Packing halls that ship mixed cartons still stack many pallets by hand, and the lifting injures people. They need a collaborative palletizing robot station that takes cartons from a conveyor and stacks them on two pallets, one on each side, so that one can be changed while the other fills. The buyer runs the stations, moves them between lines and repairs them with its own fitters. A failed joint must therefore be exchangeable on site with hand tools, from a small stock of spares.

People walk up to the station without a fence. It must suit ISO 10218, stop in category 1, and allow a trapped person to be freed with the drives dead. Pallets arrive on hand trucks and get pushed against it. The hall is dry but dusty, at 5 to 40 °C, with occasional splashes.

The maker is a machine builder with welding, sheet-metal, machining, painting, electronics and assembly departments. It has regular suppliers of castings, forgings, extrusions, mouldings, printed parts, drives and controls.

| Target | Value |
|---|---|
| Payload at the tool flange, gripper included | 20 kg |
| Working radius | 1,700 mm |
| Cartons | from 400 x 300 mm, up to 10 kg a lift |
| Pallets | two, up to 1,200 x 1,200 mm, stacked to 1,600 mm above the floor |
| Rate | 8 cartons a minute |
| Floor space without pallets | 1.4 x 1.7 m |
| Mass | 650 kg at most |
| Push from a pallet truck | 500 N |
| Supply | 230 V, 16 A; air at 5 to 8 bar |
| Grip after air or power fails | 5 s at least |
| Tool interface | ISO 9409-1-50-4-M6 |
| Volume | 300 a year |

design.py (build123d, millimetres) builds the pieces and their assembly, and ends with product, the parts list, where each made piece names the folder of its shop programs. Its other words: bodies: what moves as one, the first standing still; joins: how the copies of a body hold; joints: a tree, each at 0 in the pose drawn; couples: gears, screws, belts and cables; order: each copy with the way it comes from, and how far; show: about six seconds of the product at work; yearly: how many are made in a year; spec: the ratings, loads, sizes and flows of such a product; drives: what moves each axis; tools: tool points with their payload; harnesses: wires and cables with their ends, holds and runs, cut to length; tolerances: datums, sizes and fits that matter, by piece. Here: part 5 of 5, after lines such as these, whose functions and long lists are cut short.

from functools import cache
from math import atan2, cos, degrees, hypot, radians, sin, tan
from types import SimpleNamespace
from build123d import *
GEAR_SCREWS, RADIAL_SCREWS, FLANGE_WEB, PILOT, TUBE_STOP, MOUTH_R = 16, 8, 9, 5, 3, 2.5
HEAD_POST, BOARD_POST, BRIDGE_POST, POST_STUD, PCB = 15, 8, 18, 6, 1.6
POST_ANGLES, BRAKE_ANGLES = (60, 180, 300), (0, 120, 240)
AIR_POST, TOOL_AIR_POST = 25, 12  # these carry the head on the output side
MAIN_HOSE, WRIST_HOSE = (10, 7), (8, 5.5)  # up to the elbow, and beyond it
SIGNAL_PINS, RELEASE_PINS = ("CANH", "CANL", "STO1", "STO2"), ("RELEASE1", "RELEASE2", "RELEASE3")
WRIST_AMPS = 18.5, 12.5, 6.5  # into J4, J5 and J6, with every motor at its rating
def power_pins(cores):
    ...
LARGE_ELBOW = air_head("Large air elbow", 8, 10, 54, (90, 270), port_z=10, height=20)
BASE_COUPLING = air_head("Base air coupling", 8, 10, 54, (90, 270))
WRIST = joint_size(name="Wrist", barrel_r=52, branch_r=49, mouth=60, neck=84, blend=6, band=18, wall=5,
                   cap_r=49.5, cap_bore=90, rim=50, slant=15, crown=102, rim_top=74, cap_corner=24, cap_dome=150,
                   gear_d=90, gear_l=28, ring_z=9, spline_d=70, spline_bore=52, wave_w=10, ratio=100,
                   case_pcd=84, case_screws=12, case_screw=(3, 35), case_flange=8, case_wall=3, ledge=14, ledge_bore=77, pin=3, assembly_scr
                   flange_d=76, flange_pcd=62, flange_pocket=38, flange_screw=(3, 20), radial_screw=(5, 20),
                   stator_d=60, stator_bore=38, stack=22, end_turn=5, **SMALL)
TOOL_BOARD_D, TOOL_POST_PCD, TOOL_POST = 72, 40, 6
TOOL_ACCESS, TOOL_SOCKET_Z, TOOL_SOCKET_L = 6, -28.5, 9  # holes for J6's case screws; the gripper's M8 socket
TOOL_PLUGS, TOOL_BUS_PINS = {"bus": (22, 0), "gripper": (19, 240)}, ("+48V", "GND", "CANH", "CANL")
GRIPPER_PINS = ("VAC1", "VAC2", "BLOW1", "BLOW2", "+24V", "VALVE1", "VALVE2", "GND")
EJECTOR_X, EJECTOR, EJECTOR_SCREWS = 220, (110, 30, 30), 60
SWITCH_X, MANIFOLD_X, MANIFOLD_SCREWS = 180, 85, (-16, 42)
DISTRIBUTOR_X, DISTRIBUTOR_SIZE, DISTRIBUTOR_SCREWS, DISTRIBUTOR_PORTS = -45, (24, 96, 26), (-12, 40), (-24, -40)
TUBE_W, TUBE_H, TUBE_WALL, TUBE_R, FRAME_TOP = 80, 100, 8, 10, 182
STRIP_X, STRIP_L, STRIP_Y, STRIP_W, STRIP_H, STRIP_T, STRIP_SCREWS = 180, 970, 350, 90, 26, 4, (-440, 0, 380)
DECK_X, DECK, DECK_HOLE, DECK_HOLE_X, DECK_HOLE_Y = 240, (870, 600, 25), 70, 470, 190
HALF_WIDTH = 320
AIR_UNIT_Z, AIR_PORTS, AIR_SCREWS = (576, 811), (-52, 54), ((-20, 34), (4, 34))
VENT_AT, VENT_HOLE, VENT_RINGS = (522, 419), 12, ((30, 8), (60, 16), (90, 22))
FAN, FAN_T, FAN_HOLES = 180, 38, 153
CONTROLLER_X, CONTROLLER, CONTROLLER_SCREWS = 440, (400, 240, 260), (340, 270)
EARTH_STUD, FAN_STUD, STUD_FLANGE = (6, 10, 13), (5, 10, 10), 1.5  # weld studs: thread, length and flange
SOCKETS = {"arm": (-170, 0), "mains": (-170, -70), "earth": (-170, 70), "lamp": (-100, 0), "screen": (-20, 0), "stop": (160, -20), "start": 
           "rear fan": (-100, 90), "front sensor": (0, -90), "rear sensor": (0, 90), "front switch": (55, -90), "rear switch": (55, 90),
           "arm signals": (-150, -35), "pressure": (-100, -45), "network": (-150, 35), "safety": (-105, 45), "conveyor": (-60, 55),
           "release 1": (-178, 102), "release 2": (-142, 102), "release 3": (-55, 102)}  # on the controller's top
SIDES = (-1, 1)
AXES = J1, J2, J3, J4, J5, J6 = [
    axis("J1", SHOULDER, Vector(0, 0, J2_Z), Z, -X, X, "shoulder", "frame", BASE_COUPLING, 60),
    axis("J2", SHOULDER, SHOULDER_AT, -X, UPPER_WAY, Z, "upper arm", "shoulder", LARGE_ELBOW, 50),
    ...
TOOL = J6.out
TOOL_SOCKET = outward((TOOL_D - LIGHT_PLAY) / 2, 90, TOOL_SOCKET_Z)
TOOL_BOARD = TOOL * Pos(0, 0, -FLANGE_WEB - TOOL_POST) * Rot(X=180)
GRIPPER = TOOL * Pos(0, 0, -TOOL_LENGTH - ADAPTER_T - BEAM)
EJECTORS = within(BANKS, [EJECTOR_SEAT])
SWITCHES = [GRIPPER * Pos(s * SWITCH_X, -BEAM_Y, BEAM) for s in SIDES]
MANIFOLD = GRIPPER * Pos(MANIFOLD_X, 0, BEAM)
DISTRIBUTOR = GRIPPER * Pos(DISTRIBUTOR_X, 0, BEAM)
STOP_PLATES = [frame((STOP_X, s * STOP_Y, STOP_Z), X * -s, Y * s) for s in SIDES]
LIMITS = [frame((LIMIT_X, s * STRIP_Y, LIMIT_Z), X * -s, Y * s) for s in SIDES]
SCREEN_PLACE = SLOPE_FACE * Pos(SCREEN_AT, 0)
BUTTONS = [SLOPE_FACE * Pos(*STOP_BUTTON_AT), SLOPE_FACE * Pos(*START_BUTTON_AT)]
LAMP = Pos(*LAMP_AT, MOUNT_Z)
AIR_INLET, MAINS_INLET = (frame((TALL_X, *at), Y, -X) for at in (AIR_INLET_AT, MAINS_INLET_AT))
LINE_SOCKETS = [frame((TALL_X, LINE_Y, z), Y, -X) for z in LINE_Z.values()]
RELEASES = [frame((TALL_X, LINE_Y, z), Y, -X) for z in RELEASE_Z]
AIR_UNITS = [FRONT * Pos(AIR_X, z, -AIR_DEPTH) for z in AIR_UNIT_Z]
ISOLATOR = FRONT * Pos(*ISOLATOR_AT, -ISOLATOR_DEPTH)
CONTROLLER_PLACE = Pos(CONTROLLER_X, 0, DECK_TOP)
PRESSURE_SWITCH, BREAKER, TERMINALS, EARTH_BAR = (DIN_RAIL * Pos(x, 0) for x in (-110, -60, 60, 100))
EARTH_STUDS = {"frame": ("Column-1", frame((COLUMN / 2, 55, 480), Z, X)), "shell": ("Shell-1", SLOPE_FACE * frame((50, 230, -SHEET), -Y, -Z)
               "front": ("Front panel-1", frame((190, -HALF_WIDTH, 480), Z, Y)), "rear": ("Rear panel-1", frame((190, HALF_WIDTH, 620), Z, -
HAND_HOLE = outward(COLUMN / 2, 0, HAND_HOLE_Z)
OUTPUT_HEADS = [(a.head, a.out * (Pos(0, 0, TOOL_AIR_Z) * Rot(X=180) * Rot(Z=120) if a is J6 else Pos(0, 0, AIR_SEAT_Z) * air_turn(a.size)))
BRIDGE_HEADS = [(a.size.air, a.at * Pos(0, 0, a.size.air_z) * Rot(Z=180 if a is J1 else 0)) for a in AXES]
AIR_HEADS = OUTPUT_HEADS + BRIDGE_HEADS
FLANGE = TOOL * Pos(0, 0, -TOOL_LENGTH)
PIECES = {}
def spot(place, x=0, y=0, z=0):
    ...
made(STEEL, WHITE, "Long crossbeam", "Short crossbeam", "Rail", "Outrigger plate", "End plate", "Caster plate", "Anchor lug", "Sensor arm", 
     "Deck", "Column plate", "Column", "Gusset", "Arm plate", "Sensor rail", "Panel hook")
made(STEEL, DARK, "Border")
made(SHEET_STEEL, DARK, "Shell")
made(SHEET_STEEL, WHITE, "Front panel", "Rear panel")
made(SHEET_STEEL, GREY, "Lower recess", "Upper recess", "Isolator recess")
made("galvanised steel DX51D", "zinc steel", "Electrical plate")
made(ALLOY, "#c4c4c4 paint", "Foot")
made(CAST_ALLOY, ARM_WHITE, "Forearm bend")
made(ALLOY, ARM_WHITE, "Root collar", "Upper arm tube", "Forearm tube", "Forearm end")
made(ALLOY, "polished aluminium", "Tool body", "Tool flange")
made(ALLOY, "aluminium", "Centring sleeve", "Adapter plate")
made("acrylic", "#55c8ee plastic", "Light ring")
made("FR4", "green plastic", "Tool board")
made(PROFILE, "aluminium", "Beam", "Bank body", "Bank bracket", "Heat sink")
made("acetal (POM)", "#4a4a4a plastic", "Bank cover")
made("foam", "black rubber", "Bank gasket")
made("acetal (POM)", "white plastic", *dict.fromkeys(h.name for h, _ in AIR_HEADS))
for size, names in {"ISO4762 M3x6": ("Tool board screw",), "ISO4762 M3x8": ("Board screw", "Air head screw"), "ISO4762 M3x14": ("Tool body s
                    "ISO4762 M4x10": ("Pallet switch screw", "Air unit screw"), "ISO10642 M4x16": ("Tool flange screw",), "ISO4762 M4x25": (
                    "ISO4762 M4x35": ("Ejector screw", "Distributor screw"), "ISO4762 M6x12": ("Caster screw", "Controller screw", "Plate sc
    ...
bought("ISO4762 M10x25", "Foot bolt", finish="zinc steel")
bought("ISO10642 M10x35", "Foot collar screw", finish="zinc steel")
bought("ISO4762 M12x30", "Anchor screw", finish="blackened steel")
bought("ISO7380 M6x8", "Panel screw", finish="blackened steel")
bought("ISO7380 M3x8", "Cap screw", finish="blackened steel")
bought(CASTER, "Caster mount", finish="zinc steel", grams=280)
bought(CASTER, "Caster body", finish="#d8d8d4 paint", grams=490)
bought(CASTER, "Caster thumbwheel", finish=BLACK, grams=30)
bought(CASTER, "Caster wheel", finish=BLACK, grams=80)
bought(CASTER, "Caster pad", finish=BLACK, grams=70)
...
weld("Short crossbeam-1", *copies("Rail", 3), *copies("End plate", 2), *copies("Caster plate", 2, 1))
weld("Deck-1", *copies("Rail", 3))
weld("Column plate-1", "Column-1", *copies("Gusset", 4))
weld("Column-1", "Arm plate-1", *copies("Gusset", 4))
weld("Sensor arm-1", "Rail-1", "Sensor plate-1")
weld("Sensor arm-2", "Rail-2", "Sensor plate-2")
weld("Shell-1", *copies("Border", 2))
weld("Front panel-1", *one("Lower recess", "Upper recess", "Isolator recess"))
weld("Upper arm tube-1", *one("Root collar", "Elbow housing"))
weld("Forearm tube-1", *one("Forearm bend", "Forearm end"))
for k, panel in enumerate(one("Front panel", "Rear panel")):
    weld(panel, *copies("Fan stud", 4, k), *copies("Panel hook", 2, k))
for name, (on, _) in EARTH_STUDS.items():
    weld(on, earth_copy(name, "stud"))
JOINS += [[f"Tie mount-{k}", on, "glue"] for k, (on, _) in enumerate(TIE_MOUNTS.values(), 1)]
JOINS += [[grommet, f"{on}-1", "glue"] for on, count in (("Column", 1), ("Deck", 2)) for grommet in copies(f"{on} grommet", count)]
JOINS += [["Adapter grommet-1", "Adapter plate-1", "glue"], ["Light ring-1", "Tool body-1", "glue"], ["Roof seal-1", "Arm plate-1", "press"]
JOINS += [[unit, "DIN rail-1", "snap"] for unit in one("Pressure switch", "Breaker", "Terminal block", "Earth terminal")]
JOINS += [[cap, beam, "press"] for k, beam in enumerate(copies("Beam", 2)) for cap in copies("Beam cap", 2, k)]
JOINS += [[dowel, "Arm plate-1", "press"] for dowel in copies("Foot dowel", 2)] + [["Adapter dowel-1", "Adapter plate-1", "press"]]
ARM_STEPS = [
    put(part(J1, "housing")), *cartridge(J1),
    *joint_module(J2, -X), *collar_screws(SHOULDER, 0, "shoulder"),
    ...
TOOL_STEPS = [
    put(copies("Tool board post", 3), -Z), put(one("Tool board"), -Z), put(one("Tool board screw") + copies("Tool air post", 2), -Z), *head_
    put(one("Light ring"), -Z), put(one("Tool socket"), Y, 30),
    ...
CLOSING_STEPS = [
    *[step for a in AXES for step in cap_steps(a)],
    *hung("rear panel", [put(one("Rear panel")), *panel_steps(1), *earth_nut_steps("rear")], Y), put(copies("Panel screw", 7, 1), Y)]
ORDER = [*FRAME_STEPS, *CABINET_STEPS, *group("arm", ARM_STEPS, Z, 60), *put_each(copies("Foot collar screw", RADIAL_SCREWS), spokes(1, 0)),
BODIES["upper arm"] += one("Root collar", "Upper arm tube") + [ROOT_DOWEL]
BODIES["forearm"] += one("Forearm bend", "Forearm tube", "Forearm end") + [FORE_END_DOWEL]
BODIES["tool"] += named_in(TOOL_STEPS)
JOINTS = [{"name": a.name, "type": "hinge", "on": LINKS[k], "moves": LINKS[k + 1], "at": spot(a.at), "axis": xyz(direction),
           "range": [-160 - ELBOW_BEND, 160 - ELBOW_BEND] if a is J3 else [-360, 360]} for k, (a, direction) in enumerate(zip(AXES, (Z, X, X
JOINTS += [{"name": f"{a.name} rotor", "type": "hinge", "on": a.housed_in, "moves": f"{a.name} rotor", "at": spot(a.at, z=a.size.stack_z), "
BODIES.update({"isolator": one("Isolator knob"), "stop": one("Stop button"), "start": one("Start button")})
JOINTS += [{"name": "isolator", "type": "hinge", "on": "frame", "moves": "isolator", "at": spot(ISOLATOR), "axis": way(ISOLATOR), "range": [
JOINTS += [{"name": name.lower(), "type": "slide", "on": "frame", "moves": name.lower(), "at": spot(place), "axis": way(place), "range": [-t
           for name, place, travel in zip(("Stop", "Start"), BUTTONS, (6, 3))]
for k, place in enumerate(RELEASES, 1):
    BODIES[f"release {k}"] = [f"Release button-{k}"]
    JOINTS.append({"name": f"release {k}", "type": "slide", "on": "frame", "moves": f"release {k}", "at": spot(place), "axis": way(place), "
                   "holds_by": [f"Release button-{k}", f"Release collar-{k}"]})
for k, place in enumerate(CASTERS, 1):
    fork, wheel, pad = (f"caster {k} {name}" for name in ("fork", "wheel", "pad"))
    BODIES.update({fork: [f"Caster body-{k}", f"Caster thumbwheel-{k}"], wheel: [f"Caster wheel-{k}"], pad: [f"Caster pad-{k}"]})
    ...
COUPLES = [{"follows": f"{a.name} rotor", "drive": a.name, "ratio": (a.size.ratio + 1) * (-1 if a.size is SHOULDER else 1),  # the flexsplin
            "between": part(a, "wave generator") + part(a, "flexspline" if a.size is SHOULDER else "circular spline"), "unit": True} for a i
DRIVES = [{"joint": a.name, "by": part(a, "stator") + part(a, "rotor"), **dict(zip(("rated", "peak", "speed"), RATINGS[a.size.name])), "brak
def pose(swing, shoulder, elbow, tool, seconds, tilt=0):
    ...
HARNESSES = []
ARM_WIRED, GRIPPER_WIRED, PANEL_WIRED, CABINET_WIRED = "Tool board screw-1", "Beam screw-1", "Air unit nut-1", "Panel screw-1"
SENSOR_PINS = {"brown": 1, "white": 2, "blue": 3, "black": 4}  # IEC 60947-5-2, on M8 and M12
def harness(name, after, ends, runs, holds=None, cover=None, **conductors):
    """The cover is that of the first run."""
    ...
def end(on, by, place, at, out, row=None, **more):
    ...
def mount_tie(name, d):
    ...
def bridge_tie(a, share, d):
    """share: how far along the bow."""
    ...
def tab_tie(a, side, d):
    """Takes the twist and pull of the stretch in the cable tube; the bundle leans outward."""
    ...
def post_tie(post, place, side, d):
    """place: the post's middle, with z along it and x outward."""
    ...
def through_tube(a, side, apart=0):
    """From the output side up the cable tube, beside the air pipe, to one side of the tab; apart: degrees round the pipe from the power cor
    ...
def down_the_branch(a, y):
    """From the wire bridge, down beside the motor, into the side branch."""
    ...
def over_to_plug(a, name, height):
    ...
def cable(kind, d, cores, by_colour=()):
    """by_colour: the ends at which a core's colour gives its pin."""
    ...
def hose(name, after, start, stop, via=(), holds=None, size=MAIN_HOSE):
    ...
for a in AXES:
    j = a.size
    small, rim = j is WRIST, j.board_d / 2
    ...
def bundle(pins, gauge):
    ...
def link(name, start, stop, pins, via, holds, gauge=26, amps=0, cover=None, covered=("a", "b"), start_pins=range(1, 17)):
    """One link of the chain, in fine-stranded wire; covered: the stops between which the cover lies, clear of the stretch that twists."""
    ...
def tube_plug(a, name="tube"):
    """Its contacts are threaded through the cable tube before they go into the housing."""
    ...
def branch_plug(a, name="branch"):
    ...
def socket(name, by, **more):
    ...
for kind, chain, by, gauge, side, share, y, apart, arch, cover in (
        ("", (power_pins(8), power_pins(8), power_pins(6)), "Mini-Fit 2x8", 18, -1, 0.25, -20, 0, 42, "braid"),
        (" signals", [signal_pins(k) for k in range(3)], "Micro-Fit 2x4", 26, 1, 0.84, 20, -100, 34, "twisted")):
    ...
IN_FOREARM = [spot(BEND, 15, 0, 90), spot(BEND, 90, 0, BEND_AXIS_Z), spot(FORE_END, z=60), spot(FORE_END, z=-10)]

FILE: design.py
for a, b, amps in zip(AXES[2:], AXES[3:], WRIST_AMPS):
    for kind, pins, gauge, side, share, y, apart, arch in (("", power_pins(4), 18 if a is J3 else 20, 1, 0.14, -12, 0, 31), (" signals", SIGNAL_PINS, 26, -1, 0.86, 12, 60, 28)):
        tube, branch, d = f"tube{kind}", f"branch{kind}", bundle(pins, gauge)
        pins = [f"WRISTS>{net}" if a is J3 and net == "+48V" else net for net in pins]
        between, holds, covering = [], {"t": tab_tie(a, side, d), "u": bridge_tie(b, share, d)}, {}
        if a is J3:
            post = a.out * Rot(X=180) * Pos(a.head.ear_pcd / 2, 0, FLANGE_WEB + AIR_POST / 2)
            holds["p"] = {**post_tie(part(a, "air post", 2)[0], post, -side, d), "after": "@J3 cartridge"}
            between = ["p", spot(a.out, 34, 14 * side, -55), *[[x + 9 * side, *rest] for x, *rest in IN_FOREARM[1:]]]
            covering = {"cover": "twisted" if kind else "braid", "covered": ("p", "u")}
        link(f"{a.name} to {b.name}{kind}", tube_plug(a, tube), branch_plug(b, branch), pins,
             [over_to_plug(a, tube, arch), "t", *through_tube(a, side, apart)[::-1], *between, *down_the_branch(b, y)[::-1], "u"], holds, gauge, amps, **covering)
TOOL_BUNDLE = bundle(TOOL_BUS_PINS, 26)
TOOL_TIE = TOOL_BOARD * Rot(Z=POST_ANGLES[0]) * Pos(TOOL_POST_PCD / 2, 0, PCB + TOOL_AIR_POST / 2)
link("J6 to tool", tube_plug(J6, "tube signals"), {"board": "Tool board-1", "ref": "J1"}, ["FUSED>+48V", *TOOL_BUS_PINS[1:]],
     [over_to_plug(J6, "tube signals", 28), "t", *through_tube(J6, -1, 60)[::-1], "u", spot(TOOL_BOARD, 26, 14, 16)],
     {"t": tab_tie(J6, -1, TOOL_BUNDLE), "u": post_tie("Tool air post-1", TOOL_TIE, -1, TOOL_BUNDLE)}, amps=0.3, start_pins=(5, 6, 1, 2))

# Gripper: it parts from the arm at the Tool socket
VACUUM_SWITCHES = one("Vacuum switch", "Vacuum display")
M8_COLOURS = ("white", "brown", "green", "yellow", "grey", "pink", "blue", "red")
harness("Tool socket", "Tool socket-1", {"a": end("Tool socket-1", "lead", TOOL * TOOL_SOCKET, (0, 0, -10), (0, 0, -1), (0, 1, 0), pitch=0.7), "b": {"board": "Tool board-1", "ref": "J2", "fitted_in_place": True}},
        [["a", spot(TOOL_BOARD * Rot(Z=255), 24, 0, 16), "b"]], wires=[[net, f"a.{k}", f"b.{k}", f"AWG28 PTFE {colour}", 0.2] for k, (net, colour) in enumerate(zip(GRIPPER_PINS, M8_COLOURS), 1)])
harness("Gripper", GRIPPER_WIRED, {"a": end("Tool socket-1", "M8 8", TOOL * TOOL_SOCKET, (0, 0, TOOL_SOCKET_L), (0, 0, 1)),
                                   "b": end("Distributor-1", "lead", DISTRIBUTOR, (DISTRIBUTOR_SIZE[0] / 2, 20, -20), (1, 0, 0), (0, 1, 0), pitch=0.6)},
        [["a", spot(GRIPPER, 0, 120, 45), spot(GRIPPER, 0, 100, -7), spot(GRIPPER, -3, 55, -4), "b"]],
        cables=[cable("8x0.14 control cable", 4.9, [(net, colour, 0.2) for net, colour in zip(GRIPPER_PINS, M8_COLOURS)])])
for k, (s, tie) in enumerate(zip(SIDES, ("left bank", "right bank"))):
    valves, switch = (end("Distributor-1", "M8 4", DISTRIBUTOR, (s * DISTRIBUTOR_SIZE[0] / 2, y, -18), (s, 0, 0), keyed="labelled") for y in DISTRIBUTOR_PORTS)
    harness(f"Valves {k + 1}", GRIPPER_WIRED, {"a": valves, "b": end(f"Ejector-{k + 1}", "M8 4", GRIPPER, (s * (EJECTOR_X - EJECTOR[0] / 2), -8, 21), (-s, 0, 0))}, [["a", "b"]],
            cables=[cable("4x0.14 sensor cable", 3.5, [("+24V", "brown", 0.1), (f"BLOW{k + 1}", "white", 0.05), ("GND", "blue", 0.01), (f"VALVE{k + 1}", "black", 0.05)], "ab")])
    harness(f"Vacuum switch {k + 1}", GRIPPER_WIRED, {"a": switch, "b": end(VACUUM_SWITCHES[k], "lead", SWITCHES[k], (s * 7, 15, 7), (0, 1, 0), (1, 0, 0), pitch=1)},
            [["a", "t", spot(GRIPPER, s * 182, -34, 22), "b"]], {"t": mount_tie(tie, 3.5)},
            cables=[cable("3x0.14 sensor cable", 3.5, [("+24V", "brown", 0.05), (f"VAC{k + 1}", "black", 0.01), ("GND", "blue", 0.05)], "a")])


# Air
def air_port(unit, port):
    return end(f"Air unit-{unit + 1}", "fitting", AIR_UNITS[unit], (AIR_PORTS[port], 0, -14), (0, 0, -1), after=PANEL_WIRED)


def head_end(k, **more):
    h, place = AIR_HEADS[k]
    head, _, push_in = head_copies(k)
    return end(head, "fitting", place * h.port, (0, 0, h.ring_l), (0, 0, 1), drawn=push_in, **more)


def pipe_end(a):
    """Plugged into the output side's head at the bench, and threaded as the joints go together."""
    return head_end(AXES.index(a), after=part(a, "air head screw", 2)[0])


def switch_port(side):
    return end("Pressure switch-1", "fitting", PRESSURE_SWITCH, (0, 35 * side, 30), (0, side, 0))


def bridge_end(a):
    """Joined through the cap's opening; J2's looks away from it, and is joined at the bench."""
    k = len(AXES) + AXES.index(a)
    return head_end(k, **({"after": copies("Air head screw", 2, k)[0]} if a is J2 else {}))


ROUND_J1_MOTOR = [(-62, -8, 190), (-76, -38, 152), (-44, -68, 128), (10, -80, 126), (62, -62, 123)]
hose("Air in", CABINET_WIRED, end("Air inlet-1", "fitting", AIR_INLET, (0, 0, -20), (0, 0, -1)), air_port(0, 0), [[-130, -110, 860], "t", [-100, -120, 610]], {"t": mount_tie("air", MAIN_HOSE[0])})
hose("Air between units", CABINET_WIRED, air_port(0, 1), air_port(1, 0), [[50, -165, 630], [-20, -165, 760]])
hose("Air to switch", CABINET_WIRED, air_port(1, 1), switch_port(1), [[90, -180, 845], [125, -140, 858]])
hose("Air to J1", ARM_WIRED, switch_port(-1), pipe_end(J1), [[165, -70, 610], spot(HAND_HOLE, -25, -10, -6), [8, -4, 700]])
hose("Air J1 to J2", ARM_WIRED, bridge_end(J1), pipe_end(J2), [spot(J1.at, *p) for p in ROUND_J1_MOTOR])
hose("Air J2 to J3", ARM_WIRED, bridge_end(J2), bridge_end(J3), down_the_branch(J2, 0) + down_the_branch(J3, 0)[::-1])
for a, b in zip(AXES[2:], AXES[3:]):
    forearm = [*IN_FOREARM, spot(b.at, 49, 0, WRIST.mouth + 8)] if a is J3 else []
    hose(f"Air {a.name} to {b.name}", ARM_WIRED, pipe_end(a), bridge_end(b), [*forearm, spot(b.at, 41, 0, WRIST.board_z), spot(b.at, 35, 0, WRIST.bridge_z)], size=WRIST_HOSE)  # 98 Shore A, for 6 bar in the warm joints
hose("Air to gripper", "Adapter screw-1", pipe_end(J6), end("Manifold-1", "fitting", MANIFOLD, (-12, 0, -24), (-1, 0, 0)), [spot(GRIPPER, 14, 0, 21)], size=WRIST_HOSE)
for k, s in enumerate(SIDES):
    hose(f"Ejector air {k + 1}", GRIPPER_WIRED, end("Manifold-1", "fitting", MANIFOLD, (s * 12, 0 if k else 26, -24), (s, 0, 0)),
         end(f"Ejector-{k + 1}", "fitting", EJECTORS[k], (-EJECTOR[0] / 2, 0, EJECTOR[2] / 2 - 3), (-1, 0, 0), after=f"Ejector screw-{2 * k + 1}"), size=WRIST_HOSE)
    hose(f"Vacuum gauge {k + 1}", GRIPPER_WIRED, end(f"Ejector-{k + 1}", "fitting", EJECTORS[k], (SWITCH_X - 7 - EJECTOR_X, 0, EJECTOR[2]), (0, 0, 1)),
         end(VACUUM_SWITCHES[k], "fitting", SWITCHES[k], (-s * 7, 15, 7), (0, 1, 0)), size=(4, 2.5))


# Mains. The front panel's units get their leads and hoses at the bench; the other ends are joined from the open rear
def mains(name, start, stop, via=(), holds=None, nets=("L", "N")):
    colours = {"L": "brown", "N": "blue", "PE": "green-yellow"}
    harness(name, CABINET_WIRED, {"a": start, "b": stop}, [["a", *via, "b"]], holds, "grey sleeve" if len(nets) > 1 else None,
            wires=[[net, f"a.{k}", f"b.{k}", f"2.5 mm2 {colours[net]}", 0 if net == "PE" else 12] for k, net in enumerate(nets, 1)])


def clamp(on, place, at, out, pitch, **more):
    return end(on, "ferrule", place, at, out, (1, 0, 0), pitch=pitch, **more)


def earth_clamp(x, side):
    return clamp("Earth terminal-1", EARTH_BAR, (x, 30 * side, 25), (0, side, 0), 9)


mains("Mains in", end("Mains inlet-1", "screw", MAINS_INLET, (0, 0, -20), (0, 0, -1), (1, 0, 0), pitch=6), clamp("Terminal block-1", TERMINALS, (0, -30, 25), (0, -1, 0), 9),
      ["t", [-112, 105, 560], "u", [120, 100, 630]], {"t": mount_tie("mains low", 9), "u": mount_tie("mains high", 9)}, ("L", "N", "PE"))
mains("Mains to isolator", clamp("Terminal block-1", TERMINALS, (-4.5, 30, 25), (0, 1, 0), 9), clamp("Isolator block-1", ISOLATOR, (0, 28, -35), (0, 1, 0), 18, after=PANEL_WIRED),
      [[170, 20, 860], [230, -230, 800], "t", [490, -265, 720]], {"t": mount_tie("isolator in", 8)})
mains("Mains to breaker", clamp("Isolator block-1", ISOLATOR, (0, -10, -52), (0, 0, -1), 18, after=PANEL_WIRED), clamp("Breaker-1", BREAKER, (0, 41, 25), (0, 1, 0), 18),
      [[470, -180, 620], [390, -290, 690], "t", [215, -230, 740], [150, -100, 830]], {"t": mount_tie("isolator out", 8)})
mains("Mains to controller", clamp("Breaker-1", BREAKER, (0, -41, 25), (0, -1, 0), 18), socket("mains", "ferrule", pitch=8), [[190, -65, 610]])
mains("Earth in", clamp("Terminal block-1", TERMINALS, (9, 30, 25), (0, 1, 0), 9), earth_clamp(-5, 1), [[128, 82, 805]], nets=("PE",))
mains("Earth to controller", earth_clamp(15, -1), socket("earth", "ferrule"), [[180, 110, 590]], nets=("PE",))
for name, x, side, via in (("frame", 0, -1, [[135, 85, 590]]), ("front", -15, -1, [[170, 40, 620], [195, -150, 560], [190, -290, 560]]),
                           ("shell", 5, 1, [[190, 120, 900]]), ("rear", 15, 1, [[150, 170, 850], [190, 260, 780]])):
    stud = earth_copy(name, "stud")
    mains(f"Earth to {name}", earth_clamp(x, side), end(stud, "ring M6", EARTH_STUDS[name][1], (0, 0, STUD_FLANGE), (1, 0, 0), (0, 0, 1), after=stud), via, nets=("PE",))

# Controls and sensors
def control(name, stop, cores, via=(), holds=None, colours=("brown", "blue", "black", "white")):
    kind = f"{len(cores)}x0.34 {'screened ' if name == 'screen' else ''}control cable"
    harness(name.capitalize(), CABINET_WIRED, {"a": socket(name, "M12 4"), "b": stop}, [["a", *via, "b"]], holds,
            cables=[cable(kind, 4.6, [(net, colour, amps) for (net, amps), colour in zip(cores, colours)], "ab" if stop["by"] == "M12 4" else "a")])


def contacts(on, place):
    return clamp(on, place, (0, 0, -44), (0, 0, -1), 7)


control("stop", contacts("Stop contacts-1", BUTTONS[0]), [(net, 0.02) for net in ("STOP1_OUT", "STOP1_IN", "STOP2_OUT", "STOP2_IN")], colours=SENSOR_PINS)
control("start", contacts("Start contacts-1", BUTTONS[1]), [("24V", 0.02), ("START", 0.02)], colours=("brown", "black"))
for k, (net, place) in enumerate(zip(RELEASE_PINS, RELEASES), 1):
    control(f"release {k}", contacts(f"Release contacts-{k}", place), [("BATTERY_48V", 0.4), (net, 0.4)], [[220, 118 + 8 * k, 585], [60, 122 + 8 * k, 595], "t"],
            {"t": mount_tie(f"release {k}", 4.6)}, ("brown", "black"))
control("screen", end("Touch screen-1", "M12 4", SCREEN_PLACE, (0, 0, -36), (0, 0, -1)), [("24V", 0.5), ("0V", 0.5), ("HMI_A", 0.02), ("HMI_B", 0.02)])
control("lamp", end("Status lamp-1", "M12 4", LAMP, (0, 0, -14), (0, 0, -1)), [("LAMP_ON", 0.05), ("0V", 0.05)], [[270, -90, 800], [215, -260, 890]])
control("pressure", end("Pressure switch-1", "M12 4", PRESSURE_SWITCH, (0, 0, 46), (0, 0, 1)), [("24V", 0.03), ("0V", 0.03), ("AIR_OK", 0.01)], [[290, -80, 690]])
LINE_NETS = {"conveyor": ("24V", "0V", "CARTON1", "CARTON2", "LINE_READY", "BELT_RUN", "PALLET_FULL", "FAULT"),
             "safety": ("24V", "0V", "LINE_STOP1", "LINE_STOP2", "GUARD1", "GUARD2", "SLOW1", "SLOW2"), "network": ("TX+", "RX+", "TX-", "RX-")}
for (name, nets), on, place in zip(LINE_NETS.items(), copies("Line socket", 2) + one("Network socket"), LINE_SOCKETS):
    by, kind = f"M12 {len(nets)}", "2x2x0.14 screened twisted-pair data cable" if name == "network" else "8x0.25 control cable"
    harness(name.capitalize(), CABINET_WIRED, {"a": socket(name, by), "b": end(on, by, place, (0, 0, -20), (0, 0, -1), keyed="labelled")},
            [["a", spot(CONTROLLER_PLACE, SOCKETS[name][0] - 50, 75, CONTROLLER[2] + 95), "t", "b"]], {"t": mount_tie(name, 6)},
            cables=[cable(kind, 6, [(net, colour, 0.1) for net, colour in zip(nets, ("yellow", "white", "orange", "blue") if name == "network" else M8_COLOURS)])])
for k, (side, s) in enumerate((("front", -1), ("rear", 1))):
    control(f"{side} fan", end(f"Fan-{k + 1}", "lead", Pos(VENT_AT[0], s * (HALF_WIDTH - 25), VENT_AT[1]), (-FAN / 2, 0, 0), (-1, 0, 0), (0, 0, 1), pitch=1.5),
            [("24V", 0.35), ("0V", 0.35)], [[350, s * 160, 580], [370, s * 260, 470]])
    for unit, x, stop, cores, below in (
            ("sensor", DECK_HOLE_X - 15, end(f"Pallet sensor-{k + 1}", "lead", STOP_PLATES[k], (0, 0, -50), (0, 0, -1), (1, 0, 0), pitch=1.5),
             [("24V", 0.03), ("0V", 0.03), (f"PALLET{k + 1}", 0.01)], [[375, s * STRIP_Y, 49]]),
            ("switch", DECK_HOLE_X + 15, end(f"Pallet switch-{k + 1}", "lead", LIMITS[k], (0, -15, 0), (0, 0, -1), (1, 0, 0), pitch=1.5), [("24V", 0.03), ("0V", 0.03), (f"SEATED{k + 1}", 0.01)], [])):
        control(f"{side} {unit}", stop, cores, [[x, s * 140, 585], [x, s * DECK_HOLE_Y, 480], [x, s * DECK_HOLE_Y, FRAME_TOP], "t", *below], {"t": mount_tie(f"{side} {unit}", 4.6)})

product = {
    "name": "Collaborative palletizing station, 20 kg, 1700 mm",
    "yearly": 300,
    "pieces": PIECES,
    "tolerances": TOLERANCES,
    "bodies": BODIES,
    "joins": JOINS,
    "joints": JOINTS,
    "couples": COUPLES,
    "drives": DRIVES,
    "tools": [{"on": "Tool flange-1", "at": spot(FLANGE), "payload_kg": 20}],
    "harnesses": HARNESSES,
    "order": ORDER,
    "show": [{"move": {"start": -3}, "seconds": 0.15}, {"move": {"start": 0}, "seconds": 0.15}, pose(-90, 2, 2, 90, 1.3), pose(-90, 22, 8, 90, 0.7), pose(-90, 0, 0, 90, 0.7),
             pose(5, 22, -22, -5, 1.7, tilt=12), pose(5, 46, -16, -5, 0.8), pose(0, 0, 0, 0, 1.1)],
    "spec": {"grams": 578000, "volts": 230, "watts": 2800,
             "flows": [{"of": "air", "bar": 6, "in": spot(OUTPUT_HEADS[0][1] * BASE_COUPLING.port), "out": spot(BRIDGE_HEADS[0][1] * LARGE_ELBOW.port), "bore": 5}]},
}
